Our customers spray mortar onto walls quickly, then lose the day striking it flat by hand. I want a hand-pushed plastering robot that takes over after the spraying: it sets itself plumb, strikes the wet mortar flat up the wall and catches the surplus. The pump stays a separate machine. It has to strike up to 3 m above the floor; the lowest 200 mm can be finished by hand. A crew should get 300 m² out of an 8 hour shift, on one charge.

Reckon on the wall pushing back with 200 N at the striking edge, even at 3 m, and on 15 kg of caught mortar. It must not tip over. The floors are rough bare slabs, up to 40 mm per metre out of level, and the finished wall must be within 4 mm of plumb over its height. One person pushes it from room to room, through doorways 800 mm wide and 2,000 mm high. Undoing a few screws at the door is acceptable; lifting gear is not. Keep it under 210 kg. Everything near the wall gets splashed with mortar. Supply is 48 V, like the rest of our site kit, with no motor over 750 W.

We would build 200 a year. It should sell for about 7,000 dollars, so I need it built for around 4,000. We are a sheet-metal and machining shop with two fitters for this line, and there is 5,000 dollars for tooling in total, so choose carefully what you spend it on.

---

**What the wall and the doorway ask**

- Tipping: 200 N × 3.0 m = 600 N m about the floor.
- Lifting, from estimated masses: the loaded carriage is 29 kg, or 280 N. With the mast it is 67 kg, or 660 N.
- Output: 300 m² in 8 hours with strips of about 4 m² is some 73 set-ups, so plumbing must be quick.

**1. A short mast that climbs**

A fixed 3 m column is a metre too tall for the door. A folding one puts a joint in the rails that the blade runs on. I use one 1,850 mm mast that slides 1,082 mm up a back plate, while a carriage travels 1,740 mm on the mast. The upper edge covers 178 to 3,000 mm.

The mast is a 200 × 40 mm profile in 6063-T6. Two rails on its rear run in six guide blocks, and two on its sides carry the carriage. The outer block pairs are 500 mm apart, so the wall's push loads them with a couple of 200 × 1.295 / 0.5 = 518 N. At full height the mast's foot is at 1,157 mm and all six blocks are still on their rails.

**2. One winch for both lifts**

A second winch on the mast would add a motor, a reducer and a moving power lead. Lead screws would stand in falling mortar. The cost aim decides for one 3 mm rope: drum, sheave in the back plate, sheave at the mast's foot, sheave at its head, carriage. The lighter carriage rises first; at the top its buffers lift the mast.

- On the drum's second layer the radius is 23.6 mm. The 30:1 worm reducer's 20 N m give 20 / 0.0236 = 847 N. Striking with the mast rising needs an estimated 820 N.
- The 750 W motor gives 2.4 N m, or 72 N m at the drum before losses, so the reducer sets the limit.
- The spring brake holds 1.3 × 30 = 39 N m against 660 × 0.0236 = 15.6 N m.
- The rope breaks at 6 kN, 7.3 times the working pull.

**3. Plumb the mast, not the machine**

Jacks under the chassis would lift all 187 kg at every strip. Instead, a platform carrying mast and winch tilts 3° each way on a gimbal.

- Pitch: an electric cylinder pushes 200 mm behind the axis, so 3,000 N give 600 N m. The wall asks for 200 × (3.0 − 0.707) = 459 N m. Its screw is self-locking.
- Roll: a stepper and an 80:1 worm turn an 8 mm crank, which lifts the pitch shaft's end. It gives 195 N m; a full trough heaped at one end asks for 15 × 9.81 × 0.73 = 107 N m. A whole turn of the crank rolls the mast 3.5° at most.
- An inclinometer of 0.01° stands on the mast's shoe: 0.5 mm over 3 m.

**4. A braced back plate**

The back plate is 20 mm aluminium. Unbraced, its lowest 400 mm alone would let the edge move back more than 30 mm at 3 m. A 30 × 6 mm steel tube with rod ends therefore ties it to the tail of the mast's shoe. It carries about 442 N m / 0.30 m = 1.5 kN, or 3.8 MPa at its tapped ends.

**5. An edge with its own trough**

The blade is 1,460 mm long, so a strip is 1.46 × 2.82 = 4.1 m². At 55 mm/s the stroke takes 51 s, and the return at 170 mm/s takes 17 s. A standard 40 × 40 mm slotted beam carries two folded 304 sheets. The upper one forms edge and trough in one piece. Level full it holds about 9 litres; 15 kg at 1.8 kg/l needs 8.3. Its ends are open, so it relies on stiff mortar. No cable goes to the carriage.

**6. Four wheels on a rough slab**

Two fixed 200 mm wheels stand in front. Two braked casters sit on a rear beam that rocks 3.1° each way, so all four touch. Pushed up to the wall, the casters trail rearward and lengthen the base.

**7. Mortar outside, power inside**

A 1.5 mm steel cabinet and a bulkhead enclose battery and drives. The 48 V, 35 Ah battery slides out through the rear door. It holds 1.68 kWh, a mean of 210 W over 8 hours; the blade's stroke takes 820 × 0.055 = 45 W at the rope. Two deck plugs serve winch and switches, a coiled cord follows the mast's top switch, and the console's loom has its own plug. The emergency stop cuts the drives and sets the winch brake.

**Making 200 a year**

- Mast: the tooling money goes into one extrusion die, apart from a small rule die for the door's gasket. Only the rear rail seats and the head notch are milled.
- Frame: S235 tube, 40 × 40 × 3 mm, sawn, drilled and welded, with sleeves where bolts would crush it.
- Cabinet: DC01, laser cut, bent, welded and powder coated; inner trays in 2 mm galvanised sheet. No press tools.
- Carriage arms and brackets: S235, laser cut and bent.
- Plates and gimbal: 6061-T6 bar, sawn, and milled where pieces must align.
- Roll pin, clevis pins, drum and spacer sleeves: turned C45. Crank and drum shaft: 42CrMo4, for their keyways. Strut pins, head axle and pitch shaft: ground shafting.
- Front curtain: clear polycarbonate. Relay board: FR4.
- Bought: rails, blocks, reducers, motors, cylinder, bearings, wheels, rope, battery and controls.

**Assembly and service**

1. Weld and coat the frame; fit wheels and rear beam.
2. Fit floor pan, cylinder, electrics and bulkhead.
3. Bolt on the base plate with the gimbal's stand, roll drive and control panel; lower the platform with the gimbal's hub into the stand and screw on the mast's shoe.
4. Slide in the battery and lower the cabinet over the frame; 12 screws hold it.
5. Fit strut and back plate.
6. Build the mast on the bench, stand it against the back plate and screw the blocks on from behind.
7. Fit winch, carriage, rope and blade; zero the inclinometer.

Battery and controls are reached through the door. The winch is in the open. Lifting the cabinet off means removing mast, winch, strut and back plate first, which I accept for a rare job.

**Check against the brief**

The model that follows does not yet have the changes asked for here; mast, absorber's rest, rear beam, rear panel, front brakes and winch guard hold up its release.

- 3 m reach: met on a level floor at 3,000 mm, with no margin. On a slab 40 mm per metre out of level, one end of the blade, 875 mm from the gimbal, can fall 35 mm short. Mast and rails must grow 40 mm, which adds about 8 N and leaves the winch 2% in hand. The shock absorber in the mast's cap stands 44 mm above the edge and the ceiling switch's lever up to 93 mm, so a strip under a low ceiling is left for hand work.
- Lowest 200 mm: met on a level floor, 178 mm; missed on the worst slab, where one end can start at 213 mm. The absorber's rest must let the mast down 15 mm further, for 198 mm; under the longer mast it then stands 40 − 15 = 25 mm higher than now.
- 300 m² a shift: travel takes 68 s of the 6.6 minutes per strip; the whole cycle is to be tested.
- 8 hours on a charge: to be tested.
- 200 N and 15 kg: the drives cover them on paper. The winch has only 3% in hand over an estimated drag, and 2% with the longer mast; to be tested, as is whether 15 kg stays in the open-ended trough.
- Tipping: met only with the casters trailing rearward. With the centre of mass an estimated 171 mm behind the mast, 187 × 9.81 × 0.432 = 792 N m. Turned forward they leave 580 N m, a miss, and the machine must be rolled in afresh. Longer bottom rails must carry the rear beam 2 × 58 = 116 mm further back, for 792 N m even then, and the cabinet's rear panel must end above them, at the door's sill. A floor that falls 40 mm per metre away from the wall takes off 73 N × an estimated 1.2 m = 88 N m, which leaves 704.
- Sliding: only the casters have brakes. With the blade low they carry about 430 N, so at a friction of 0.5 they hold 216 N. A floor that falls 40 mm per metre away from the wall adds 73 N, so there, and on dust, the front wheels need chocks. Brakes on the front wheels must replace these, the more so as the longer base unloads the casters: all four hold 187 × 9.81 × 0.5 = 917 N, and the 200 + 73 = 273 N of a falling floor need a friction of only 0.15, which leaves room for dust.
- 40 mm per metre: met, 2.3° of the 3°.
- 4 mm plumb: the sensor allows it; bending of mast and guides at 3 m is to be tested.
- Doorway: met with trough and blade off (seven knurled nuts by hand, then four screws), at 614 mm wide with the casters in line. Height is 1,962 mm with the ceiling switch's lever held down, 2,011 with it up; the longer, lower mast makes that 1,987 and 2,036.
- Mass: met, 187 kg. Pushing it alone up 40 mm per metre takes 73 N plus the rolling drag of a rough slab; to be tested.
- Splashes: bulkhead, curtain and the guides' wipers keep mortar off, but rails, rope and winch stand in the open; to be tested. Drum and rope can draw in a hand and need a sheet guard.
- 48 V and 750 W: met.
- Cost and tooling: not costed. One winch, one extrusion die, folded sheet and standard drives serve it.

design.py (build123d, millimetres) builds the pieces and their assembly, and ends with product, the parts list, where each made piece names the folder of its shop programs. Its other words: bodies: what moves as one, the first standing still; joins: how the copies of a body hold; joints: a tree, each at 0 in the pose drawn; stops: copies that meet at the end of a range; loops: pins that close a linkage; couples: gears, screws, belts and cables; followers: pushed along until they touch; springs: their two ends; cables: drawn only; order: each copy with the way it comes from, and how far; show: about six seconds of the product at work; carries: the load of its use; yearly: how many are made in a year; spec: the ratings, loads, sizes and flows of such a product; drives: what moves each axis; tools: tool points with their payload; unit: two parts of one bought reducer or screw. Part 1 of 5:

FILE: design.py
"""Wall plastering robot: a self-plumbing mast on a hand-pushed cabinet, with a rope-lifted screed blade.

X points to the wall. The origin lies on the floor, under the centre of the mast.
"""

from functools import cache
from math import atan2, degrees, hypot, radians, tan

from build123d import *


# Screws
PITCH = {3: 0.5, 4: 0.7, 5: 0.8, 6: 1, 8: 1.25, 10: 1.5, 12: 1.75, 16: 2}
CORE = {3: 2.5, 4: 3.3, 5: 4.2, 6: 5, 8: 6.8, 10: 8.5, 12: 10.2, 16: 14}
CLEAR = {3: 3.4, 4: 4.5, 5: 5.5, 6: 6.6, 8: 9, 10: 11, 12: 13}
SUNK = {4: 8, 5: 10, 6: 11, 8: 14, 10: 17}  # counterbores for ISO 4762 heads
FLATS = {3: 5.5, 5: 8, 6: 10, 8: 13, 10: 16, 12: 18, 16: 24, 20: 30}
CLINCH_HOLE = {3: 4.2, 4: 5.4, 5: 6.4}
RIVET_NUT_D, RIVET_NUT_HEAD, RIVET_NUT_L, RIVET_NUT_GRIP = 7, 10, 9.5, 3.5  # countersunk M5, as set
SKIN_NUT_D, SKIN_NUT_HEAD, SKIN_NUT_L, SKIN_HOLE = 9, 12, 11, 7.5  # flat-head M6 rivet nut, as set
SKIN_GAP = 1.5  # the height of its head, by which cabinet and bulkhead stand clear of the welded frame
FINE = 1.5  # pitch of the M20 rod ends, the shock absorber and the M16 glands
UNEF = 1.41  # pitch of the console plug's coupling ring, 18 to the inch
LEAD_IN = 0.8

# Stock
TUBE, TUBE_WALL, TUBE_R = 40, 3, 5
SHEET = 1.5  # cabinet and blade, bent at an inner radius of one thickness
PAN_T = 2  # galvanised sheet
PLATE = 20  # aluminium flat bar

# Cabinet
CAB_W, CAB_REAR, CAB_FRONT, NOSE = 490, -512, -98, 24
CAB_Z, SEAM_Z, DECK_Z, SHOULDER_R = 242, 798, 848, 45
CAB_L, CAB_IN = CAB_FRONT - CAB_REAR, CAB_W - 2 * SHEET
RETURN_W, ARCH_R = 12, 25
VALANCE_NOTCH_W, VALANCE_NOTCH_H = 230, 22
DOOR_W, DOOR_H, DOOR_Z, DOOR_DEPTH, DOOR_GAP = 396, 374, 469, 12, 2
JAMB_DEPTH, JAMB_LAND, GASKET_T = 17, 13, 5
HINGE_Y, HINGE_Z, HINGE_L = -DOOR_W / 2 - DOOR_GAP / 2, (340, 610), 46
HINGE_X = CAB_REAR - 3
LATCH_Y, LATCH_Z, LATCH_SCREWS = 157, 495, (-25, -55)
PLUG_X, PLUG_Y, PLUG_HOLE, PLUG_PITCH = -155, 160, 26, 27  # MS3102 shell 18
HOOD_W, HOOD_REAR, HOOD_RISER, HOOD_RISE, HOOD_TOP = 394, -510, 42, 142, 24
HOOD_L, HOOD_H, HOOD_ANGLE = HOOD_RISE + HOOD_TOP, HOOD_RISER + HOOD_RISE, 45
HOOD_SCREW_X, HOOD_SCREW_Y = 12, 165
STRUT_SLOT_W, STRUT_SLOT_H, STRUT_NOTCH_X = 76, 168, -322
HATCH_W, HATCH_X = 350, (-495, -347)
SCREEN_W, SCREEN_H, SCREEN_CUT, SCREEN_S = 200, 147, (192, 138), 100  # 7 inch panel cut-out
BUTTON_D, BUTTON_Y, BUTTON_S = 22, 122, (50, 100, 150)  # IEC 60947 22 mm holes
HANDLE_D, HANDLE_PITCH, HANDLE_H, HANDLE_R, HANDLE_Y = 14, 150, 48, 21, 165
STRIP_W, STRIP_L, STRIP_T = 50, 176, 4  # behind the handles
SENSOR_X, BOX_L, BOX_W, BOX_H, BOX_FOOT = -150, 100, 130, 90, 20
BOX_SCREWS = [(x, y * (BOX_W / 2 + 12)) for x in (-30, 30) for y in (-1, 1)]
CURTAIN_W, CURTAIN_H, CURTAIN_SCREW_Y, CURTAIN_SCREW_DROP = 290, 214, 95, 20

# Frame
SIDE_Y = CAB_IN / 2 - SKIN_GAP - TUBE / 2
LOW_Z, HIGH_Z = 260, 505
POST_X = (-450, -125, 2)  # rear and middle posts
RAIL_END = POST_X[2] + TUBE / 2
LOW_RAIL_L, HIGH_RAIL_L = RAIL_END - CAB_REAR - 5, RAIL_END - POST_X[0] + TUBE / 2
POST_L, CROSS_L = HIGH_Z - LOW_Z - TUBE, 2 * SIDE_Y - TUBE
FLOOR_Z, FRAME_TOP = LOW_Z + TUBE / 2, HIGH_Z + TUBE / 2
SKIRT_SCREW_X, CHEEK_SCREW_X, CHEEK_SCREW_Z = (-459, -245, 4), (-80, 4), (295, 470)
BULKHEAD_X, BULKHEAD_SCREW_Y = POST_X[1] + TUBE / 2, (-150, 0, 150)
PAN_SCREW_Y, BASE_BOLT_X = (-192, 192), (-410, -285, -165)
CRUSH_D, CRUSH_HOLE = 14, 14.2  # sleeves where bolts pass through tubes

# Wheels and rear beam
WHEEL_D, WHEEL_W, RIM_D, AXLE_X, FORK_IN = 200, 48, 162, -38, 64
AXLE_Z = WHEEL_D / 2
FORK_T, FORK_TOP_W, FORK_W, FORK_JOG = 4, 62, 126, (112, 94)
BEAM_L, BEAM_X, BEAM_Z, ROCK = 610, -545, 247, 3.1
BUSH_BORE, BUSH_D, BUSH_L, BUSH_FLANGE = 22, 25, 20, 2
BOSS_D, BOSS_L, COLLAR_D = 30, 46, 40
PIVOT_TUBE_X = RAIL_END - LOW_RAIL_L + TUBE / 2
JOURNAL_L = BOSS_L + 2 * BUSH_FLANGE + 0.2
COLLAR_L = PIVOT_TUBE_X - TUBE / 2 - (BEAM_X + BOSS_L / 2 + BUSH_FLANGE)
CASTER_Y, CASTER_H, TRAIL, CASTER_TURN = 250, BEAM_Z - TUBE / 2, 58, (-31, -31)

# Levelling unit
BASE_W, BASE_REAR, BASE_Z = 480, -426, FRAME_TOP + PLATE
GIMBAL_X, ROLL_Z, TILT = -185, 662, 3
PLATFORM_W, PLATFORM_X, PLATFORM_Z, PLATFORM_T = 260, (-425, -112), 740, 40
PILLOW_H, PILLOW_PITCH, PILLOW_Y, SHAFT_D = 33.3, 95, 60, 20  # UCP204
PITCH_Z = PLATFORM_Z - PILLOW_H
HUB_L, HUB_W, HUB_BELOW, HUB_H = 56, 40, 22, 88
STAND_L, STAND_W, STAND_ABOVE, STAND_BELOW = 100, 56, 25, 30
STAND_GAP, STAND_X, STAND_SCREW_Y = HUB_L + 2 * BUSH_FLANGE + 0.2, 40, 18
ROLL_PIN_L = STAND_L
CRANK_R, CRANK_D, CRANK_T, ROLL_GEAR_Y, ROLL_RATIO = 8, 50, 20, -70, 80  # a whole turn of the crank rolls the mast 3.5 degrees at most
CRANK_FLAT, HOME_GAP, HOME_L = 4, 1.5, 50  # the home sensor finds the flat on the crank's rim
CYLINDER_X, CYLINDER_D, CYLINDER_HOLE, CYLINDER_STROKE = -385, 40, 56, 25  # the whole stroke pitches the mast 3.6 degrees each way
CLEVIS_L, CLEVIS_H, CLEVIS_SLOT, CLEVIS_FLOOR, CLEVIS_PIN_Z, CLEVIS_SCREW_Y = 60, 48, 16.4, 10, 32, 20
CLEVIS_PIN_D, CLIP_GROOVE_D, CLIP_GROOVE_W = 12, 9, 1.15  # DIN 6799-9
CYLINDER_Z = (FLOOR_Z + CLEVIS_PIN_Z, PLATFORM_Z - CLEVIS_PIN_Z)
GLANDS = {"winch": (-165, -180), "switches": (-165, 180), "inclinometer": (-235, 150), "roll motor": (-372, ROLL_GEAR_Y)}
LOOM_CLIPS, LOOM_D, LOOM_DROP, LOOM_EAR = [(-410, -118), (-410, 165), (-300, 165)], 22, 14, 19
SHOE_REAR, SHOE_Z = -410, PLATFORM_Z + PLATFORM_T
SHOE_BOLTS = [(x, y) for x in (-290, -128) for y in (-80, 80)]

# NMRV030 worm reducers
GEAR_BASE, GEAR_CENTRES, GEAR_FLANGE, GEAR_W, GEAR_BORE = 40, 30, 62, 63, 14
GEAR_FEET, GEAR_FOOT_T, GEAR_SLOT = [(u, w) for u in (-27, 27) for w in (-22, 22)], 5.5, 6.5
KEY, KEY_L, KEY_DEPTH, KEY_TOP = 5, 28, 3, 9.3  # DIN 6885 on a 14 mm shaft
ROLL_GEAR_X, ROLL_GEAR_Z = GIMBAL_X + CRANK_R, BASE_Z + GEAR_BASE
CRANK_Y = ROLL_GEAR_Y - GEAR_W / 2
LINK_BALL_W, LINK_WASHER_T = 14, 2
LINK_Y = CRANK_Y - CRANK_T - LINK_WASHER_T - LINK_BALL_W / 2
HOME_AT = (ROLL_GEAR_X, CRANK_Y - CRANK_T / 2 - 1)
PITCH_SHAFT_L, SHAFT_FLAT, SHAFT_FLAT_L = 206, 1, 10
INSERT_Y = (-12.7, 18.3)  # UC204 inner ring, from the middle of its housing
PITCH_SLEEVE_D, PITCH_SLEEVE_L = 26, PILLOW_Y + INSERT_Y[0] - HUB_W / 2 - 0.1
STEPPER_W, STEPPER_L, STEPPER_PITCH, STEPPER_PILOT, PILOT_H = 57, 100, 47.14, 38.1, 1.6  # NEMA 23

# Mast
MAST_L, MAST_W, MAST_D, MAST_WALL, MAST_Z = 1850, 200, 40, 3, 75
MAST_TOP = MAST_Z + MAST_L
SLOT_OPEN, SLOT_W, SLOT_DEPTH = 6.2, 13, 12
NOTCH_W, NOTCH_H = 76, 80
END_W, CAP_X, FOOT_X = 250, (-64, 56), (-48, 58)
GROOVE_W, GROOVE_DEPTH, KEEPER_L = 18, 10, 12
RAIL_W, RAIL_H, RAIL_PITCH, RAIL_Y, RAIL_SEAT, GUIDE_H = 20, 17.5, 60, 60, 9, 30  # HGR20
RAIL_HOLES = [40 + RAIL_PITCH * k for k in range(31)]
SEAT, SHOULDER_H, SHOULDER_W, SEAT_PLAY = 1, 1.5, 3, 0.5  # milled seats of the rear rails and their blocks
NUT_BAR_W, NUT_BAR_T = 12, 6
WIPER_L, MAST_BLOCK_L, BLADE_BLOCK_L = 11, 55, 70
MAST_BLOCK_HOLES = [(u, v) for u in (-26.5, 26.5) for v in (-20, 20)]  # HGW20CC
BLADE_BLOCK_HOLES = [(u, v) for u in (-16, 16) for v in (-25, 25)]  # HGH20HA
BLADE_BLOCK_THREAD = 6  # its holes are blind, M5 x 6
BLOCK_Z = (1205, 1455, 1705)
BLOCK_W = 63
STOP_D, STOP_L, STOP_Y, STOP_Z = 14, 20, 91, 1170

# Back plate and what it carries
BACK_X, BACK_TOP = -MAST_D / 2 - GUIDE_H - PLATE, 1745
BACK_BOLT_Y, HEAD_DEPTH = (-80, -27, 27, 80), 9
BLOCK_SEAT_Z, BLOCK_SEAT_R = 1140, 10
BLOCK_SEAT_Y = (BLOCK_W / 2 - RAIL_Y, RAIL_Y - BLOCK_W / 2 - SEAT_PLAY)  # the right row bears on its shoulder, the left row floats
SK20, SK12 = (20, 31, 42, 60, 20, 6, 5), (12, 23, 32, 42, 14, 5, 4)  # bore, height, pitch, base, width, screw, clamp screw
STRUT_D, STRUT_WALL, STRUT_L, STRUT_THREAD = 30, 6, 720, 40
STRUT_FOOT, STRUT_HEAD = (-372, SHOE_Z + PLATE + SK20[1]), (BACK_X - SK20[1], 1594)
STRUT_SPAN = hypot(STRUT_HEAD[0] - STRUT_FOOT[0], STRUT_HEAD[1] - STRUT_FOOT[1])
STRUT_LEAN = degrees(atan2(STRUT_HEAD[0] - STRUT_FOOT[0], STRUT_HEAD[1] - STRUT_FOOT[1]))
STRUT_SUPPORT_Y, STRUT_PIN_L, EYE_W, SLEEVE_D = 44, 110, 25, 23
SLEEVE_L = STRUT_SUPPORT_Y - SK20[4] / 2 - EYE_W / 2 - 0.2
WINCH_X, WINCH_Y, WINCH_Z, WINCH_RATIO = BACK_X - GEAR_BASE, -60, 1284, 30
MOTOR_D, MOTOR_L, MOTOR_FLANGE, MOTOR_PITCH, MOTOR_PILOT, MOTOR_GLAND_R = 85, 184, 88, 72, 50, 28
DRUM_D, DRUM_BARREL, DRUM_W, DRUM_CHEEK, DRUM_HUB = 72, 39, 52, 4, 2
DRUM_Y = WINCH_Y + GEAR_W / 2
ROPE_D, ROPE_GUARD = 3, 1.5  # 14 rope diameters round the drum, 16 round the sheaves; a keeper stands half a rope over each rim
WOUND_R = DRUM_BARREL / 2 + 1.37 * ROPE_D  # the second layer, which lifts the mast
DRUM_CLAMP_R, ROPE_END_IN, ROPE_END_R, ROPE_PINCH = 15, 10, 10, 0.6  # the rope's end in the barrel
SHEAVE_D, SHEAVE_PITCH_D, SHEAVE_W, SHEAVE_HUB_W, SHEAVE_BORE = 54, 48, 13, 16, 12
SHEAVE_Z, SHEAVE_SLOT_L, SHEAVE_AXLE_L, SHEAVE_SCREW_Y = 1531, SHEAVE_D + 2 * ROPE_GUARD, 66, 27
SHEAVE_X = BACK_X + SHEAVE_BORE / 2
HEAD_SHEAVE_Z, HEAD_SUPPORT_Y, HEAD_AXLE_L = MAST_TOP - SK12[1], 15.2, 46
KEEPER_DEPTH = HEAD_SHEAVE_Z + SHEAVE_D / 2 + ROPE_GUARD - MAST_TOP
FOOT_FORK_T, FOOT_FORK_W, FOOT_FORK_FLOOR, FOOT_FORK_ABOVE, FOOT_FORK_SCREW_Y = 26, 40, 12, 14, 12
FOOT_SHEAVE_X, FOOT_SHEAVE_Z = -MAST_D / 2 - 0.5 - FOOT_FORK_T / 2, MAST_Z + FOOT_FORK_FLOOR + ROPE_GUARD + SHEAVE_D / 2
SLACK_AT, SLACK_HOLES, SLACK_ROLLER, SLACK_TIE_AT = (-19, 1462), [(-5, -11), (5, 11)], (13.6, 24), (22, 1330)
ABSORBER_X, REST_W, REST_T, REST_Z, REST_TIP, REST_SCREW_Z = -48, 45, 5, (1640, 1838), -36, (1674, 1738)
SWITCH_HOLES, SWITCH_PIVOT, SWITCH_T, SWITCH_GLAND = [(-24, -9), (8, -9)], 25, 25, 46  # ME-8108
TOP_SWITCH_Y, SIDE_SWITCH_X, SIDE_SWITCH_Z, LEVER_REST = 72, -64, 1200, 27
ANGLE_T, ANGLE_Z, ANGLE_IN, ANGLE_SCREW_Y, ANGLE_SCREW_Z = 3, (1145, 1232), 66, 76, (1157, 1205)
ANGLE_OUT = MAST_W / 2 + 2 * ANGLE_T
FOOT_BUFFER_AT, FOOT_BUFFER_H = (-39, STOP_Y), 6
MAST_STROKE = STOP_Z - STOP_D / 2 - FOOT_BUFFER_H - MAST_Z

# Carriage and blade
CARRIAGE_Z, ARM_H, ARM_T, ARM_REAR, ARM_BEND_R = 690, 70, 8, -24, 10
ARM_Y = MAST_W / 2 + GUIDE_H
ARM_DROP, ARM_TAB, ARM_TAB_SCREWS = 55, 70, (34, 56)
BAR_X, BAR_T, BAR_SCREW_Z, BAR_BUFFER_Y = 36, 12, (-24, 0, 24), 70
BUFFER_D, BUFFER_H, BUFFER_STUD, SHIM_T = 20, 20, 10, 1
BAR_END = ARM_Y - SHIM_T
BAR_NOTCH_W, BAR_NOTCH_Z, ANCHOR_Z, FERRULE_AT, ROPE_CLIP_AT = 24, -13, -25, 20.5, (31, 45)
BLADE_DOWN = MAST_Z + BUFFER_H + ARM_H / 2 - CARRIAGE_Z
BLADE_UP = MAST_TOP - BUFFER_H - ARM_H / 2 - CARRIAGE_Z
BLADE_L, PROFILE, PROFILE_X, PROFILE_SLOT, PROFILE_LIP = 1460, 40, 272, 8.2, 4.3  # 4040 profile, M8 core
EDGE_X, UPPER_LIP, LOWER_LIP = 26, 28, 37  # from the centre and faces of the profile
TROUGH_LINE = [(-148, 40), (-118, -24), (-70, -24), (-36, PROFILE / 2), (EDGE_X, PROFILE / 2), (EDGE_X, PROFILE / 2 + UPPER_LIP)]
BLADE_SCREW_Y, BLADE_SLOT_L = (-665, -520, -260, 0, 260, 520, 665), 11

# Electrics
PAN_REAR, PAN_LIP, PAN_W = RAIL_END - HIGH_RAIL_L, 12, CROSS_L - 3
PAN_TOP = FLOOR_Z + PAN_T
BATTERY, BATTERY_AT, BATTERY_PLUG_Z, BATTERY_PLUG_L = (300, 140, 185), (-260, 110), 76, 36  # as far forward as the bulkhead allows
BATTERY_REAR, TRAY_POST_L = BATTERY_AT[0] - BATTERY[0] / 2, 14
TRAY_Z, TRAY_REAR, TRAY_W, TRAY_H = PAN_TOP + TRAY_POST_L, -490, BATTERY[1] + 4 + 2 * PAN_T, 30  # its floor lies 1 over the door's sill
TRAY_L = BATTERY_REAR + BATTERY[0] + PAN_T - TRAY_REAR
PAD_L, PAD_W, PAD_T, PAD_GAP = 100, 25, 6, 4
CLAMP_X, CLAMP_W, CLAMP_H, CLAMP_FOOT, CLAMP_SLOT_L = BATTERY_REAR - PAD_GAP, 120, 36, 42, 9
CLAMP_HOLES = [(-26, v * 45) for v in (-1, 1)]
PANEL_X, PANEL_W, PANEL_H, PANEL_DEPTH, PANEL_SCREW_Y = BASE_REAR - PAN_T, 392, 129, 65, (-170, -60, 60, 170)
PANEL_Z, CONSOLE_PLUG_AT, SEAL_W, SEAL_T = FRAME_TOP + 1, (42, 33), 9, 3
CONSOLE_PLUG_HOLE, CONSOLE_PLUG_PITCH = 29.2, 29.4  # MS3102 shell 20
EAR, ROW_AT, ROW_H = 6, 16, 5  # screw ears and terminal row of a unit
FLOOR_UNITS = {  # length, width, height, x, y
    "Servo drive": (140, 90, 45, -240, -150),
    "Stepper driver": (100, 70, 34, -207, -68),
    "Converter": (110, 60, 35, -215, 0),
    "Contactor": (50, 44, 70, -307, -72),
    "Fuse holder": (70, 26, 30, -385, -47),
    "Isolator": (50, 44, 55, -385, -88),
    "Fuse block": (56, 40, 30, -385, -133),
    "Brake resistor": (80, 26, 20, -385, -170),
    "Charge socket": (24, 26, 18, -440, 0),
}
PANEL_UNITS = {  # length, width, height, place across and up the panel
    "Controller": (110, 90, 56, 123, 69),
    "Safety relay": (45, 90, 46, -88, 69),
    "Terminal strip": (40, 90, 36, -158, 69),
}
BOARD_L, BOARD_W, BOARD_T, BOARD_AT, STANDOFF_L = 96, 72, 1.6, (0, 62), 10
BOARD_HOLES = [(u * (BOARD_L / 2 - 5), v * (BOARD_W / 2 - 5)) for u in (-1, 1) for v in (-1, 1)]
BOARD_HEADERS = {"supply": (-26, -28), "cylinder": (0, -28), "brake": (27, -28), "control": (0, 28)}
SENSOR = (70, 50, 90)
CORD_D, COIL_D, COIL_TURNS, COIL_SPAN, TIE_SCREW_Y = 6, 22, 62, (0.06, 0.76), 11
CORD_LINE = [(-76, 93, 1276), (-76, 93, 1296), (-85, 124, 1340), (-88, 145, 1410), (-86, 143, 1790), (-76.5, 141, 1945), (-76.5, 118, 1945)]
CORD_BEND = 20

# Hole patterns that several pieces share
PILLOW_BOLTS = [(GIMBAL_X + u * PILLOW_PITCH / 2, v * PILLOW_Y) for v in (-1, 1) for u in (-1, 1)]
STAND_BOLTS = [(GIMBAL_X + u * STAND_X, v * STAND_SCREW_Y) for u in (-1, 1) for v in (-1, 1)]
ROLL_GEAR_BOLTS = [(ROLL_GEAR_X + u, ROLL_GEAR_Y + w) for u, w in GEAR_FEET]
BASE_BOLTS = [(x, v * SIDE_Y) for x in BASE_BOLT_X for v in (-1, 1)]
PANEL_BOLTS = [(y, FRAME_TOP + PLATE / 2) for y in PANEL_SCREW_Y]
LOOM_BOLTS = [(x, y - LOOM_EAR) for x, y in LOOM_CLIPS]
CLEVIS_BOLTS = [(CYLINDER_X, v * CLEVIS_SCREW_Y) for v in (-1, 1)]
STRUT_FOOT_BOLTS = [(STRUT_FOOT[0] + u * SK20[2] / 2, v * STRUT_SUPPORT_Y) for v in (-1, 1) for u in (-1, 1)]
STRUT_HEAD_BOLTS = [(v * STRUT_SUPPORT_Y, STRUT_HEAD[1] + u * SK20[2] / 2) for v in (-1, 1) for u in (-1, 1)]
HEAD_SUPPORT_BOLTS = [(u * SK12[2] / 2, v * HEAD_SUPPORT_Y) for v in (-1, 1) for u in (-1, 1)]
SENSOR_BOLTS = [(SENSOR_X, v * (SENSOR[0] / 2 + EAR)) for v in (-1, 1)]
BLOCK_PLACES = [(v * RAIL_Y, z) for v in (-1, 1) for z in BLOCK_Z]
BLOCK_BOLTS = [(y + u, z + v) for y, z in BLOCK_PLACES for u, v in MAST_BLOCK_HOLES]
WINCH_BOLTS = [(WINCH_Y + w, WINCH_Z + u) for u, w in GEAR_FEET]
BACK_BOLTS = [(y, SHOE_Z + PLATE / 2) for y in BACK_BOLT_Y]
SHEAVE_BOLTS = [(v * SHEAVE_SCREW_Y, SHEAVE_Z) for v in (-1, 1)]
REST_BOLTS = [(0, z) for z in REST_SCREW_Z]
ANGLE_BOLTS = [(ANGLE_SCREW_Y, z) for z in ANGLE_SCREW_Z]
CORD_BOLTS = [(CORD_LINE[0][1] - TIE_SCREW_Y, CORD_LINE[0][2] + 2)]
END_BOLTS = [(0, v * RAIL_Y) for v in (-1, 1)]
TOP_SWITCH_BOLTS = [(TOP_SWITCH_Y - u, PLATE + v) for u, v in SWITCH_HOLES]
FOOT_FORK_BOLTS = [(FOOT_SHEAVE_X, v * FOOT_FORK_SCREW_Y) for v in (-1, 1)]
STOP_BOLTS = [(STOP_Y, STOP_Z)]
SLACK_BOLTS = [(SLACK_AT[0] + u, SLACK_AT[1] + v) for u, v in SLACK_HOLES]
SLACK_TIE_BOLTS = [(SLACK_TIE_AT[0] - TIE_SCREW_Y, SLACK_TIE_AT[1])]
CURTAIN_BOLTS = [(v * CURTAIN_SCREW_Y, PLATFORM_T / 2) for v in (-1, 1)]
PAN_BOLTS = [(x, y) for x in (CYLINDER_X, POST_X[1]) for y in PAN_SCREW_Y]
CLAMP_BOLTS = [(CLAMP_X + u, BATTERY_AT[1] + v) for u, v in CLAMP_HOLES]
TRAY_BOLTS = [(x, BATTERY_AT[1] + v * 50) for x in (-420, -345, -165) for v in (-1, 1)]
FLOOR_UNIT_BOLTS = [(x + u * (length / 2 + EAR), y) for length, _, _, x, y in FLOOR_UNITS.values() for u in (-1, 1)]
PANEL_UNIT_BOLTS = [(a + u * (length / 2 + EAR), b) for length, _, _, a, b in PANEL_UNITS.values() for u in (-1, 1)]
BOARD_BOLTS = [(BOARD_AT[0] + u, BOARD_AT[1] + v) for u, v in BOARD_HOLES]
PLUG_PLACES = [(PLUG_X, v * PLUG_Y) for v in (-1, 1)]
PLUG_HOLES = [(u * PLUG_PITCH / 2, v * PLUG_PITCH / 2) for u in (-1, 1) for v in (-1, 1)]
CONSOLE_PLUG_HOLES = [(u * CONSOLE_PLUG_PITCH / 2, v * CONSOLE_PLUG_PITCH / 2) for u in (-1, 1) for v in (-1, 1)]
BUTTON_PLACES = [(-BUTTON_Y, s) for s in BUTTON_S] + [(BUTTON_Y, s) for s in reversed(BUTTON_S)]
HANDLE_BOLTS = [(u * HANDLE_Y, SCREEN_S + v * HANDLE_PITCH / 2) for u in (-1, 1) for v in (-1, 1)]
MOTOR_BOLTS = [(u * MOTOR_PITCH / 2, v * MOTOR_PITCH / 2) for u in (-1, 1) for v in (-1, 1)]
STEPPER_BOLTS = [(u * STEPPER_PITCH / 2, v * STEPPER_PITCH / 2) for u in (-1, 1) for v in (-1, 1)]

# Turns that point a piece's +Z along a direction of the machine
UP, DOWN = Location(), Rot(180, 0, 0)
FRONT, REAR = Location(Plane.YZ), Location(Plane((0, 0, 0), (0, -1, 0), (-1, 0, 0)))
RIGHT, LEFT = Location(Plane.XZ), Location(Plane((0, 0, 0), (-1, 0, 0), (0, 1, 0)))
SIDES = ((-1, RIGHT), (1, LEFT))
DESK = Rot(0, -HOOD_ANGLE, 0) * Rot(0, 0, -90)  # the console's slope: x to the right, y up the slope
CUT, CENTRE = Mode.SUBTRACT, [(0, 0)]


def at(x, y, z, facing=UP):
    return Pos(x, y, z) * facing


# Sketches and features. Across X a sketch lies in (y, z), across Y in (x, z), across Z in (x, y).


def outline(*corners):
    """A polygon; a third number rounds that corner."""
    with BuildSketch() as sketch:
        Polygon(*[corner[:2] for corner in corners], align=None)
        for corner in corners:
            if corner[2:] and corner[2]:
                fillet(sketch.vertices().sort_by_distance(corner[:2])[0], corner[2])
    return sketch.sketch


def window(u0, u1, v0, v1, r=0):
    return outline((u0, v0, r), (u1, v0, r), (u1, v1, r), (u0, v1, r))


def discs(centres, d):
    with BuildSketch() as sketch:
        with Locations(*centres):
            Circle(d / 2)
    return sketch.sketch


def slots(centres, length, width, angle=0):
    with BuildSketch() as sketch:
        with Locations(*centres):
            SlotOverall(length, width, rotation=angle)
    return sketch.sketch


def hexagon(flats):
    with BuildSketch() as sketch:
        RegularPolygon(flats / 2, 6, major_radius=False)
    return sketch.sketch


def bent(line, t=SHEET, r=SHEET):
    """The section of a sheet t thick that lies left of the line, with bends of inner radius r."""
    points = [Vector(p) for p in line]
    ways = [(b - a).normalized() for a, b in zip(points, points[1:])]
    lefts = [Vector(-w.Y, w.X) for w in ways]
    near, far = [(points[0], 0)], [(points[0] + lefts[0] * t, 0)]
    for p, before, after in zip(points[1:], lefts, lefts[1:]):
        turns_left = before.cross(after).Z > 0
        near.append((p, r + t if turns_left else r))
        far.append((p + (before + after) * (t / (1 + before.dot(after))), r if turns_left else r + t))
    near.append((points[-1], 0))
    far.append((points[-1] + lefts[-1] * t, 0))
    return outline(*[(p.X, p.Y, radius) for p, radius in near + far[::-1]])


def shifted(points, du=0, dv=0):
    return [(u + du, v + dv) for u, v in points]


def pad(sketch, axis, a, b, mode=Mode.ADD):
    """Extrudes the sketch along the axis from a to b."""
    a, b = sorted((a, b))
    plane = {"X": Plane.YZ.offset(a), "Y": Plane.XZ.offset(-a), "Z": Plane.XY.offset(a)}[axis]
    extrude(plane * sketch, b - a, dir=getattr(Axis, axis).direction, mode=mode)


def block(x0, x1, y0, y1, z0, z1, mode=Mode.ADD):
    pad(window(x0, x1, y0, y1), "Z", z0, z1, mode)


def boss(centres, d, axis, a, b):
    pad(discs(centres, d), axis, a, b)


def holes(centres, d, axis, a, b):
    pad(discs(centres, d), axis, a, b, CUT)


def tapped(centres, size, axis, mouth, end):
    """Blind tapped holes, drilled three pitches deeper than the thread."""
    holes(centres, size, axis, mouth, end)
    holes(centres, CORE[size], axis, mouth, end + 3 * PITCH[size] * (1 if end > mouth else -1))


def sunk(centres, size, axis, mouth, far, depth):
    """Counterbored holes for cap screws."""
    holes(centres, CLEAR[size], axis, mouth, far)
    holes(centres, SUNK[size], axis, mouth, mouth + depth * (1 if far > mouth else -1))


def lead_in(part, d, axis, *mouths):
    """Chamfers a bore where it opens at these places along the axis."""
    rims = part.edges().filter_by(GeomType.CIRCLE).filter_by(lambda rim: abs(rim.radius - d / 2) < 0.001)
    chamfer([rim for rim in rims if round(getattr(rim.arc_center, axis), 3) in mouths], LEAD_IN)


def fork_slot(width, floor, top):
    """A slot that is open upward, with a lead-in on both cheeks."""
    half = [(width / 2, floor), (width / 2, top - LEAD_IN), (width / 2 + LEAD_IN, top)]
    return outline(*half, *[(-u, v) for u, v in reversed(half)])


def turned(*profile, mode=Mode.ADD):
    """Revolves a profile of (radius, z) about Z."""
    revolve(Plane.XZ * outline(*profile), Axis.Z, mode=mode)


def square_tube(axis, a, b):
    half = TUBE / 2
    pad(window(-half, half, -half, half, TUBE_R), axis, a, b)
    half -= TUBE_WALL
    pad(window(-half, half, -half, half, TUBE_R - TUBE_WALL), axis, a, b, CUT)


def rivet_seats(places):
    """Countersunk holes for rivet nuts, through one wall of a tube."""
    with Locations(*places):
        CounterSinkHole(RIVET_NUT_D / 2, RIVET_NUT_HEAD / 2, TUBE_WALL + 1, 90)


def tray(width, height, depth):
    """A sheet on z = 0 with four flanges bent up; the corners are relieved."""
    relief = 2.5 * SHEET
    for axis, across, along in (("Y", width / 2, height / 2), ("X", height / 2, width / 2)):
        pad(bent([(-across, depth), (-across, 0), (across, 0), (across, depth)]), axis, relief - along, along - relief)


def open_box(width, length, depth):
    """A galvanised sheet under z = 0, from y = 0 to length, with flanges to z = depth along both sides and across the far end."""
    half, relief = width / 2, 2.25 * PAN_T
    pad(bent([(-half, depth), (-half, -PAN_T), (half, -PAN_T), (half, depth)], PAN_T, PAN_T), "Y", 0, length - relief)
    pad(bent([(0, -PAN_T), (length, -PAN_T), (length, depth)], PAN_T, PAN_T), "X", relief - half, half - relief)


def pin_profile(d, length, edge=0.5):
    return [(0, 0), (d / 2 - edge, 0), (d / 2, edge), (d / 2, length - edge), (d / 2 - edge, length), (0, length)]


def centre_hole(z):
    turned((0, z - 2.5), (1.45, z), (0, z), mode=CUT)


def ring_profile(bore, d, length, edge=0.5):
    return [(bore / 2 + edge, 0), *pin_profile(d, length, edge)[1:-1], (bore / 2 + edge, length), (bore / 2, length - edge), (bore / 2, edge)]


def skin_seats(centres, axis, face):
    """Holes for flat-head rivet nuts, through the wall of a tube that lies at face."""
    holes(centres, SKIN_NUT_D, axis, face, face * (1 - (TUBE_WALL + 1) / abs(face)))


# Frame


def make_bottom_rail():
    with BuildPart() as rail:
        square_tube("X", -LOW_RAIL_L, 0)
        skin_seats([(x - RAIL_END, 0) for x in SKIRT_SCREW_X], "Y", TUBE / 2)
    return rail.part


def make_top_rail():
    with BuildPart() as rail:
        square_tube("X", -HIGH_RAIL_L, 0)
        for s in (-1, 1):
            skin_seats([(CHEEK_SCREW_X[1] - RAIL_END, 0)], "Y", s * TUBE / 2)
        skin_seats([(x - RAIL_END, 0) for x in CHEEK_SCREW_X], "Z", TUBE / 2)
        holes([(x - RAIL_END, 0) for x in BASE_BOLT_X], CRUSH_HOLE, "Z", -TUBE, TUBE)
    return rail.part


def make_post():
    with BuildPart() as post:
        square_tube("Z", 0, POST_L)
    return post.part


def make_cheek_post():
    with BuildPart() as post:
        square_tube("Z", 0, POST_L)
        skin_seats([(0, z - FLOOR_Z) for z in CHEEK_SCREW_Z], "Y", TUBE / 2)
    return post.part


def make_front_tube():
    with BuildPart() as tube:
        square_tube("Y", -CROSS_L / 2, CROSS_L / 2)
        skin_seats([(y, 0) for y in BULKHEAD_SCREW_Y], "X", TUBE / 2)
        rivet_seats(at(0, y, TUBE / 2) for y in PAN_SCREW_Y)
    return tube.part


def make_cylinder_tube():
    with BuildPart() as tube:
        square_tube("Y", -CROSS_L / 2, CROSS_L / 2)
        rivet_seats(at(0, y, TUBE / 2) for y in PAN_SCREW_Y)
        holes(shifted(CLEVIS_BOLTS, -CYLINDER_X), CRUSH_HOLE, "Z", -TUBE, TUBE)
    return tube.part


def make_crush_sleeve():
    """Welded in flush, so that a bolt clamps through solid metal."""
    with BuildPart() as sleeve:
        boss(CENTRE, CRUSH_D, "Z", -TUBE / 2, TUBE / 2)
        holes(CENTRE, CLEAR[8], "Z", -TUBE / 2, TUBE / 2)
    return sleeve.part


def make_pivot_tube():
    with BuildPart() as tube:
        square_tube("Y", -CROSS_L / 2, CROSS_L / 2)
        holes(CENTRE, BOSS_D, "X", -TUBE, TUBE)
    return tube.part


def make_fork_plate():
    """One cheek of a front fork, about the axle; its top is set in, to stand under the bottom rail."""
    top, tab = LOW_Z - TUBE / 2 - AXLE_Z, TUBE / 2 - TUBE_R - FORK_T
    neck, knee = FORK_JOG
    with BuildPart() as plate:
        pad(bent([(tab, top), (tab, neck), (FORK_IN / 2, knee), (FORK_IN / 2, -20)], FORK_T, FORK_T), "X", -FORK_W, FORK_W)
        half = [(8, -18, 6), (FORK_W / 2 + 2, 58, 10), (FORK_TOP_W / 2, knee - 4), (FORK_TOP_W / 2, top)]
        pad(outline(*half, *[(-c[0], *c[1:]) for c in reversed(half)]), "Y", 0, FORK_IN, Mode.INTERSECT)
        pad(outline((0, 14, 6), (32, 64, 7), (-32, 64, 7)), "Y", 0, FORK_IN, CUT)
        holes(CENTRE, CLEAR[12], "Y", 0, FORK_IN)
    return plate.part


STUB_SPIGOT, STUB_THREAD = TUBE + 3, 30
STUB_PROFILE = [
    (0, -STUB_SPIGOT), (BOSS_D / 2 - 1.1, -STUB_SPIGOT), (BOSS_D / 2 - 0.1, 1 - STUB_SPIGOT), (BOSS_D / 2 - 0.1, 0),
    (COLLAR_D / 2, 0), (COLLAR_D / 2, COLLAR_L), (BUSH_BORE / 2 - 0.03, COLLAR_L), (BUSH_BORE / 2 - 0.03, COLLAR_L + JOURNAL_L - 0.5),
    (BUSH_BORE / 2 - 0.53, COLLAR_L + JOURNAL_L), (0, COLLAR_L + JOURNAL_L)]


def make_stub_axle():
    with BuildPart() as axle:
        turned(*STUB_PROFILE)
        tapped(CENTRE, 16, "Z", COLLAR_L + JOURNAL_L, COLLAR_L + JOURNAL_L - STUB_THREAD)
    return axle.part


def make_rear_beam():
    with BuildPart() as beam:
        square_tube("Y", -BEAM_L / 2, BEAM_L / 2)
        holes(CENTRE, BOSS_D, "X", -TUBE, TUBE)
    return beam.part


BOSS_PROFILE = ring_profile(BUSH_D, BOSS_D - 0.2, BOSS_L)


def make_beam_boss():
    with BuildPart() as sleeve:
        turned(*BOSS_PROFILE)
    return sleeve.part


# Levelling unit


PANEL_THREAD, STAND_THREAD, GLAND_THREAD, LOOM_THREAD = 12, 22, 11, 9


def make_base_plate():
    """About the gimbal's axis, underside on z = 0."""
    with BuildPart() as plate:
        block(BASE_REAR - GIMBAL_X, BULKHEAD_X - GIMBAL_X, -BASE_W / 2, BASE_W / 2, 0, PLATE)
        holes(shifted(BASE_BOLTS, -GIMBAL_X), CLEAR[8], "Z", 0, PLATE)
        tapped(shifted(PANEL_BOLTS, 0, -FRAME_TOP), 6, "X", BASE_REAR - GIMBAL_X, BASE_REAR - GIMBAL_X + PANEL_THREAD)
        sunk(shifted(STAND_BOLTS, -GIMBAL_X), 8, "Z", 0, PLATE, HEAD_DEPTH)
        sunk(shifted(ROLL_GEAR_BOLTS, -GIMBAL_X), 6, "Z", 0, PLATE, HEAD_DEPTH)
        holes([(CYLINDER_X - GIMBAL_X, 0)], CYLINDER_HOLE, "Z", 0, PLATE)
        holes(shifted(GLANDS.values(), -GIMBAL_X), 16 - FINE, "Z", 0, PLATE)
        holes(shifted(GLANDS.values(), -GIMBAL_X), 16, "Z", PLATE, PLATE - GLAND_THREAD)
        holes(shifted([HOME_AT], -GIMBAL_X), 12, "Z", 0, PLATE)
        tapped(shifted(LOOM_BOLTS, -GIMBAL_X), 4, "Z", 0, LOOM_THREAD)
    return plate.part


def make_gimbal_stand():
    """A yoke about the roll pin; both cheeks are reamed in one pass."""
    foot = BASE_Z - ROLL_Z
    with BuildPart() as stand:
        block(-STAND_L / 2, STAND_L / 2, -STAND_W / 2, STAND_W / 2, foot, STAND_ABOVE)
        pad(fork_slot(STAND_GAP, -STAND_BELOW, STAND_ABOVE), "Y", -STAND_W, STAND_W, CUT)
        holes(CENTRE, BUSH_BORE, "X", -STAND_L, STAND_L)
        lead_in(stand, BUSH_BORE, "X", STAND_L / 2)
        holes([(-STAND_X, 0), (STAND_X, 0)], 8, "Y", 0, STAND_W)
        tapped(shifted(STAND_BOLTS, -GIMBAL_X), 8, "Z", foot, foot + STAND_THREAD)
    return stand.part


ROLL_PIN_PROFILE = pin_profile(BUSH_BORE - 0.04, ROLL_PIN_L, 1)


def make_roll_pin():
    with BuildPart() as pin:
        turned(*ROLL_PIN_PROFILE)
        centre_hole(ROLL_PIN_L)
    return pin.part


def make_gimbal_hub():
    """About the roll pin; the pitch shaft crosses above it."""
    with BuildPart() as hub:
        block(-HUB_L / 2, HUB_L / 2, -HUB_W / 2, HUB_W / 2, -HUB_BELOW, HUB_H - HUB_BELOW)
        holes(CENTRE, BUSH_D, "X", -HUB_L, HUB_L)
        holes([(0, PITCH_Z - ROLL_Z)], SHAFT_D, "Y", -HUB_W, HUB_W)
        lead_in(hub, BUSH_D, "X", -HUB_L / 2, HUB_L / 2)
        lead_in(hub, SHAFT_D, "Y", -HUB_W / 2)
        holes([(0, PITCH_Z - ROLL_Z)], 8, "X", 0, HUB_L)
    return hub.part


PITCH_SHAFT_PROFILE, LINK_THREAD, SHAFT_FLAT_AT = pin_profile(SHAFT_D, PITCH_SHAFT_L, 1), 20, CRANK_T - CRANK_Y


def make_pitch_shaft():
    """Ground shafting, g6. The hub's set screw sits in the notch."""
    with BuildPart() as shaft:
        turned(*PITCH_SHAFT_PROFILE)
        block(-SHAFT_D, SHAFT_FLAT - SHAFT_D / 2, -SHAFT_D, SHAFT_D, SHAFT_FLAT_AT - SHAFT_FLAT_L / 2, SHAFT_FLAT_AT + SHAFT_FLAT_L / 2, CUT)
        tapped(CENTRE, 10, "Z", 0, LINK_THREAD)
    return shaft.part


PITCH_SLEEVE_PROFILE = ring_profile(SHAFT_D + 0.2, PITCH_SLEEVE_D, PITCH_SLEEVE_L, 0.3)


def make_pitch_sleeve():
    """Carries side loads from a pillow block's inner ring to the hub."""
    with BuildPart() as sleeve:
        turned(*PITCH_SLEEVE_PROFILE)
    return sleeve.part


END_THREAD, CRANK_THREAD, KEYED_D = 14, 11, GEAR_BORE - 0.02
CRANK_L = GEAR_W - 0.5
CRANK_KEYS = [GEAR_W / 2]
CRANK_PROFILE = [
    (0, -CRANK_T), (CRANK_D / 2 - 0.5, -CRANK_T), (CRANK_D / 2, 0.5 - CRANK_T), (CRANK_D / 2, -2), (8.5, -2), (8.5, 0),
    (KEYED_D / 2, 0), *pin_profile(KEYED_D, CRANK_L)[3:]]


def keyways(places):
    """DIN 6885 keyways on the +X side of a shaft along Z."""
    pad(slots([(0, z) for z in places], KEY_L, KEY, 90), "X", GEAR_BORE / 2 - KEY_DEPTH, GEAR_BORE, CUT)


def make_roll_crank():
    with BuildPart() as crank:
        turned(*CRANK_PROFILE)
        keyways(CRANK_KEYS)
        tapped(CENTRE, 6, "Z", CRANK_L, CRANK_L - END_THREAD)
        tapped([(CRANK_R, 0)], 10, "Z", -CRANK_T, CRANK_THREAD - CRANK_T)
        block(-CRANK_D, CRANK_D, -CRANK_D, CRANK_FLAT - CRANK_D / 2, -CRANK_T, 0, CUT)
    return crank.part


def make_clevis():
    with BuildPart() as clevis:
        block(-TUBE / 2, TUBE / 2, -CLEVIS_L / 2, CLEVIS_L / 2, 0, CLEVIS_H)
        pad(fork_slot(CLEVIS_SLOT, CLEVIS_FLOOR, CLEVIS_H), "Y", -CLEVIS_L, CLEVIS_L, CUT)
        holes([(0, CLEVIS_PIN_Z)], CLEVIS_PIN_D, "X", -TUBE, TUBE)
        lead_in(clevis, CLEVIS_PIN_D, "X", -TUBE / 2)
        holes(shifted(CLEVIS_BOLTS, -CYLINDER_X), CLEAR[8], "Z", 0, CLEVIS_FLOOR)
    return clevis.part


CLIP_AT, CLEVIS_PIN_L, CLEVIS_SHANK = TUBE + 0.5, TUBE + 5, CLEVIS_PIN_D - 0.01  # ground to g6
CLEVIS_PIN_PROFILE = [(0, -3), (7.5, -3), (8, -2.5), (8, 0), (CLEVIS_SHANK / 2, 0), *pin_profile(CLEVIS_SHANK, CLEVIS_PIN_L, 1)[3:]]


def make_clevis_pin():
    with BuildPart() as pin:
        turned(*CLEVIS_PIN_PROFILE)
        centre_hole(CLEVIS_PIN_L)
        turned((CLIP_GROOVE_D / 2, CLIP_AT), (8, CLIP_AT), (8, CLIP_AT + CLIP_GROOVE_W), (CLIP_GROOVE_D / 2, CLIP_AT + CLIP_GROOVE_W), mode=CUT)
    return pin.part


PLATFORM_THREAD, CURTAIN_THREAD, SENSOR_THREAD, SHOE_THREAD = 22, 10, 10, 22


def make_platform():
    """About the gimbal's axis, underside on z = 0."""
    rear, front = (x - GIMBAL_X for x in PLATFORM_X)
    with BuildPart() as platform:
        block(rear, front, -PLATFORM_W / 2, PLATFORM_W / 2, 0, PLATFORM_T)
        tapped(shifted(PILLOW_BOLTS, -GIMBAL_X), 10, "Z", 0, PLATFORM_THREAD)
        tapped(shifted(CLEVIS_BOLTS, -GIMBAL_X), 8, "Z", 0, PLATFORM_THREAD)
        tapped(shifted(SHOE_BOLTS, -GIMBAL_X), 10, "Z", PLATFORM_T, PLATFORM_T - PLATFORM_THREAD)
        tapped(CURTAIN_BOLTS, 5, "X", front, front - CURTAIN_THREAD)
    return platform.part

def make_mast_shoe():
    """Its front end, on x = 0, takes the back plate."""
    with BuildPart() as shoe:
        block(SHOE_REAR - BACK_X, 0, -MAST_W / 2, MAST_W / 2, 0, PLATE)
        holes(shifted(SHOE_BOLTS, -BACK_X), CLEAR[10], "Z", 0, PLATE)
        holes(shifted(STRUT_FOOT_BOLTS, -BACK_X), 6, "Z", 0, PLATE)
        tapped(shifted(SENSOR_BOLTS, -BACK_X), 4, "Z", PLATE, PLATE - SENSOR_THREAD)
        tapped(shifted(BACK_BOLTS, 0, -SHOE_Z), 8, "X", 0, -SHOE_THREAD)
    return shoe.part


def make_curtain():
    """Hangs from two screws, on z = 0, and keeps mortar off the levelling unit."""
    with BuildPart() as curtain:
        pad(window(-CURTAIN_W / 2, CURTAIN_W / 2, CURTAIN_SCREW_DROP - 2 - CURTAIN_H, CURTAIN_SCREW_DROP - 2, 4), "X", 0, SHEET)
        holes([(y, 0) for y, _ in CURTAIN_BOLTS], 6.5, "X", 0, SHEET)
    return curtain.part


# Back plate, strut and winch

SHEAVE_SLOT_W, SHEAVE_SLOT_R, AXLE_GROOVE_L = SHEAVE_HUB_W + 0.5, 3.5, SHEAVE_AXLE_L + SHEAVE_BORE + 2
CORD_THREAD, WINCH_THREAD, STOP_THREAD, SLACK_THREAD = 10, 12, 12, 8


def make_back_plate():
    """Rear face on x = 0, lower edge on z = 0."""
    def own(points):
        return shifted(points, 0, -SHOE_Z)

    sheave = SHEAVE_Z - SHOE_Z
    with BuildPart() as plate:
        block(0, PLATE, -MAST_W / 2, MAST_W / 2, 0, BACK_TOP - SHOE_Z)
        for side in ((-MAST_W, BLOCK_SEAT_Y[0]), (BLOCK_SEAT_Y[1], MAST_W)):
            pad(window(*side, BLOCK_SEAT_Z - SHOE_Z, BACK_TOP, BLOCK_SEAT_R), "X", PLATE - SEAT, PLATE, CUT)
        sunk(own(BLOCK_BOLTS), 6, "X", 0, PLATE, HEAD_DEPTH)
        tapped(own(WINCH_BOLTS), 6, "X", 0, WINCH_THREAD)
        sunk(own(BACK_BOLTS), 8, "X", PLATE, 0, HEAD_DEPTH)
        holes(own(STRUT_HEAD_BOLTS + REST_BOLTS + ANGLE_BOLTS), 6, "X", 0, PLATE)
        pad(window(-SHEAVE_SLOT_W / 2, SHEAVE_SLOT_W / 2, sheave - SHEAVE_SLOT_L / 2, sheave + SHEAVE_SLOT_L / 2, SHEAVE_SLOT_R), "X", 0, PLATE, CUT)
        pad(slots([(0, sheave)], AXLE_GROOVE_L, SHEAVE_BORE + 0.2), "X", 0, SHEAVE_BORE, CUT)
        holes(own(SHEAVE_BOLTS), 5, "X", 0, PLATE)
        tapped(own(CORD_BOLTS), 4, "X", 0, CORD_THREAD)
        tapped(own(STOP_BOLTS), 6, "X", PLATE - SEAT, PLATE - SEAT - STOP_THREAD)
        tapped(own(SLACK_BOLTS), 3, "X", PLATE, PLATE - SLACK_THREAD)
        tapped(own(SLACK_TIE_BOLTS), 4, "X", PLATE, PLATE - CORD_THREAD)
    return plate.part


def make_mast_stop():
    """Behind the mast switch. It meets the foot plate's buffer before the guide blocks' end caps can."""
    with BuildPart() as stop:
        turned(*pin_profile(STOP_D, STOP_L, 0.3))
        holes(CENTRE, CLEAR[6], "Z", 0, STOP_L)
    return stop.part


SHEAVE_AXLE_PROFILE = pin_profile(SHEAVE_BORE, SHEAVE_AXLE_L)
AXLE_FLAT, AXLE_FLAT_L = 2, 14
AXLE_HOLES = [SHEAVE_AXLE_L / 2 + y for y, _ in SHEAVE_BOLTS]


def make_sheave_axle():
    """Lies in the back plate's groove; a flat at each end seats a screw."""
    with BuildPart() as axle:
        turned(*SHEAVE_AXLE_PROFILE)
        for start in (0, SHEAVE_AXLE_L - AXLE_FLAT_L):
            block(AXLE_FLAT, SHEAVE_BORE, -SHEAVE_BORE, SHEAVE_BORE, start, start + AXLE_FLAT_L, CUT)
        holes([(0, z) for z in AXLE_HOLES], CLEAR[5], "X", -SHEAVE_BORE, SHEAVE_BORE)
    return axle.part


HEAD_AXLE_PROFILE = pin_profile(SHEAVE_BORE, HEAD_AXLE_L)


def make_head_axle():
    with BuildPart() as axle:
        turned(*HEAD_AXLE_PROFILE)
    return axle.part


def make_strut():
    with BuildPart() as strut:
        boss(CENTRE, STRUT_D, "Z", 0, STRUT_L)
        holes(CENTRE, STRUT_D - 2 * STRUT_WALL, "Z", 0, STRUT_L)
        for mouth, way in ((0, 1), (STRUT_L, -1)):
            holes(CENTRE, 20, "Z", mouth, mouth + way * STRUT_THREAD)
            holes(CENTRE, 20 - FINE, "Z", mouth, mouth + way * (STRUT_THREAD + 3 * FINE))
    return strut.part


STRUT_PIN_PROFILE = pin_profile(SK20[0], STRUT_PIN_L, 1)


def make_strut_pin():
    with BuildPart() as pin:
        turned(*STRUT_PIN_PROFILE)
    return pin.part


SLEEVE_PROFILE = ring_profile(SK20[0] + 0.2, SLEEVE_D, SLEEVE_L, 0.3)


def make_strut_sleeve():
    with BuildPart() as sleeve:
        turned(*SLEEVE_PROFILE)
    return sleeve.part


DRUM_L = DRUM_HUB + DRUM_W
DRUM_GAP = (DRUM_HUB + DRUM_CHEEK, DRUM_L - DRUM_CHEEK)
DRUM_PROFILE = [
    (0, 0), (12, 0), (12, DRUM_HUB), (DRUM_D / 2 - 1, DRUM_HUB), (DRUM_D / 2, DRUM_HUB + 1),
    (DRUM_D / 2, DRUM_L - 1), (DRUM_D / 2 - 1, DRUM_L), (0, DRUM_L)]
ROPE_HOLE_AT, ROPE_HOLE, DRUM_THREAD = (0, DRUM_L - ROPE_END_IN), ROPE_D + 0.5, 11


def make_drum():
    """The rope's end goes into the barrel, where a screw from the outer face pinches it; three turns never leave the drum."""
    with BuildPart() as drum:
        turned(*DRUM_PROFILE)
        turned((DRUM_BARREL / 2, DRUM_GAP[0]), (DRUM_D, DRUM_GAP[0]), (DRUM_D, DRUM_GAP[1]), (DRUM_BARREL / 2, DRUM_GAP[1]), mode=CUT)
        holes(CENTRE, GEAR_BORE, "Z", 0, DRUM_L)
        block(0, KEY_TOP, -KEY / 2, KEY / 2, 0, DRUM_L, CUT)
        holes([ROPE_HOLE_AT], ROPE_HOLE, "X", -DRUM_BARREL / 2, -ROPE_END_R)
        tapped([(-DRUM_CLAMP_R, 0)], 5, "Z", DRUM_L, DRUM_L - DRUM_THREAD)
    return drum.part


DRUM_SHAFT_L = DRUM_L + GEAR_W - 0.5
DRUM_KEYS = [DRUM_L / 2, DRUM_L + GEAR_W / 2]


def make_drum_shaft():
    with BuildPart() as shaft:
        turned(*pin_profile(GEAR_BORE, DRUM_SHAFT_L))
        keyways(DRUM_KEYS)
        tapped(CENTRE, 6, "Z", 0, END_THREAD)
        tapped(CENTRE, 6, "Z", DRUM_SHAFT_L, DRUM_SHAFT_L - END_THREAD)
    return shaft.part


def make_absorber_rest():
    """The mast's shock absorber lands on its top, z = 0."""
    bottom, top = REST_Z
    with BuildPart() as rest:
        pad(bent([(REST_TIP - BACK_X, 0), (-REST_T, 0), (-REST_T, bottom - top)], REST_T, REST_T), "Y", -REST_W / 2, REST_W / 2)
        holes(shifted(REST_BOLTS, 0, -top), CLEAR[6], "X", -REST_T, 0)
    return rest.part


ANGLE_TIP = SIDE_SWITCH_X + 15
SIDE_SWITCH_BOLTS = [(SIDE_SWITCH_X - v, SIDE_SWITCH_Z - u) for u, v in SWITCH_HOLES]


def make_switch_angle():
    """About the back plate's rear left edge."""
    edge, bottom = MAST_W / 2, ANGLE_Z[0]
    line = [(ANGLE_TIP - BACK_X, ANGLE_OUT - edge), (-ANGLE_T, ANGLE_OUT - edge), (-ANGLE_T, ANGLE_IN - edge)]
    with BuildPart() as angle:
        pad(bent(line, ANGLE_T, ANGLE_T), "Z", 0, ANGLE_Z[1] - bottom)
        holes(shifted(ANGLE_BOLTS, -edge, -bottom), CLEAR[6], "X", -ANGLE_T, 0)
        holes(shifted(SIDE_SWITCH_BOLTS, -BACK_X, -bottom), CLINCH_HOLE[4], "Y", 0, ANGLE_OUT - edge)
    return angle.part


# Mast

PAD_X, RAIL_SEAT_Y = -MAST_D / 2 - SEAT - SHOULDER_H, (-RAIL_Y, RAIL_Y - SEAT_PLAY)  # the right rail bears on its shoulder, the left one floats


def mast_section():
    """Slotted profile 40 x 200: three slots in each wide face, one in each edge, three M8 screw ports, and a pad for each rear rail."""
    d, w, web = MAST_D / 2, MAST_W / 2, SLOT_W / 2 + MAST_WALL
    mouths = [(side * d, y, 0 if side > 0 else 180) for side in (-1, 1) for y in (-RAIL_Y, 0, RAIL_Y)] + [(0, w, 90), (0, -w, -90)]
    inner, edge = d - MAST_WALL, w - SLOT_DEPTH - MAST_WALL
    with BuildSketch() as section:
        RectangleRounded(MAST_D, MAST_W, 3)
        for s in (-1, 1):
            add(window(PAD_X, 0, *sorted((s * (RAIL_Y - RAIL_W / 2 - SHOULDER_W), s * (RAIL_Y + RAIL_W / 2 - SEAT_PLAY)))))
        with Locations(*[Location((x, y), turn) for x, y, turn in mouths]):
            Rectangle(2 * MAST_WALL + 2, SLOT_OPEN, mode=CUT)
            with Locations((-(MAST_WALL + SLOT_DEPTH) / 2, 0)):
                RectangleRounded(SLOT_DEPTH - MAST_WALL, SLOT_W, 0.5, mode=CUT)
        with Locations(*END_BOLTS, (0, 0)):
            Circle(CORE[8] / 2, mode=CUT)
        for s in (-1, 1):  # hollows
            with Locations((0, s * RAIL_Y / 2)):
                RectangleRounded(2 * inner, RAIL_Y - 2 * web, 2, mode=CUT)
            half = [(inner, RAIL_Y + web), (inner, w - MAST_WALL), (web, w - MAST_WALL), (web, edge)]
            add(outline(*[(s * x, s * y, 1) for x, y in half + [(-x, y) for x, y in reversed(half)]]), mode=CUT)
    return section.sketch


PORT_THREAD, NOTCH_R, CAP_THREAD = 24, 6, 12


def make_mast():
    with BuildPart() as mast:
        pad(mast_section(), "Z", 0, MAST_L)
        pad(window(-NOTCH_W / 2, NOTCH_W / 2, MAST_L - NOTCH_H, MAST_L + NOTCH_H, NOTCH_R), "X", -MAST_D, MAST_D, CUT)
        holes(END_BOLTS, 8, "Z", 0, PORT_THREAD)
        holes(END_BOLTS, 8, "Z", MAST_L, MAST_L - PORT_THREAD)
        for y in RAIL_SEAT_Y:
            block(PAD_X, PAD_X + SHOULDER_H, y - RAIL_W / 2, y + RAIL_W / 2, 0, MAST_L, CUT)
    return mast.part


def make_nut_bar():
    with BuildPart() as bar:
        block(-NUT_BAR_T, 0, -NUT_BAR_W / 2, NUT_BAR_W / 2, 0, MAST_L - 2)
        holes([(0, z - 1) for z in RAIL_HOLES], 5, "X", -NUT_BAR_T, 0)
    return bar.part
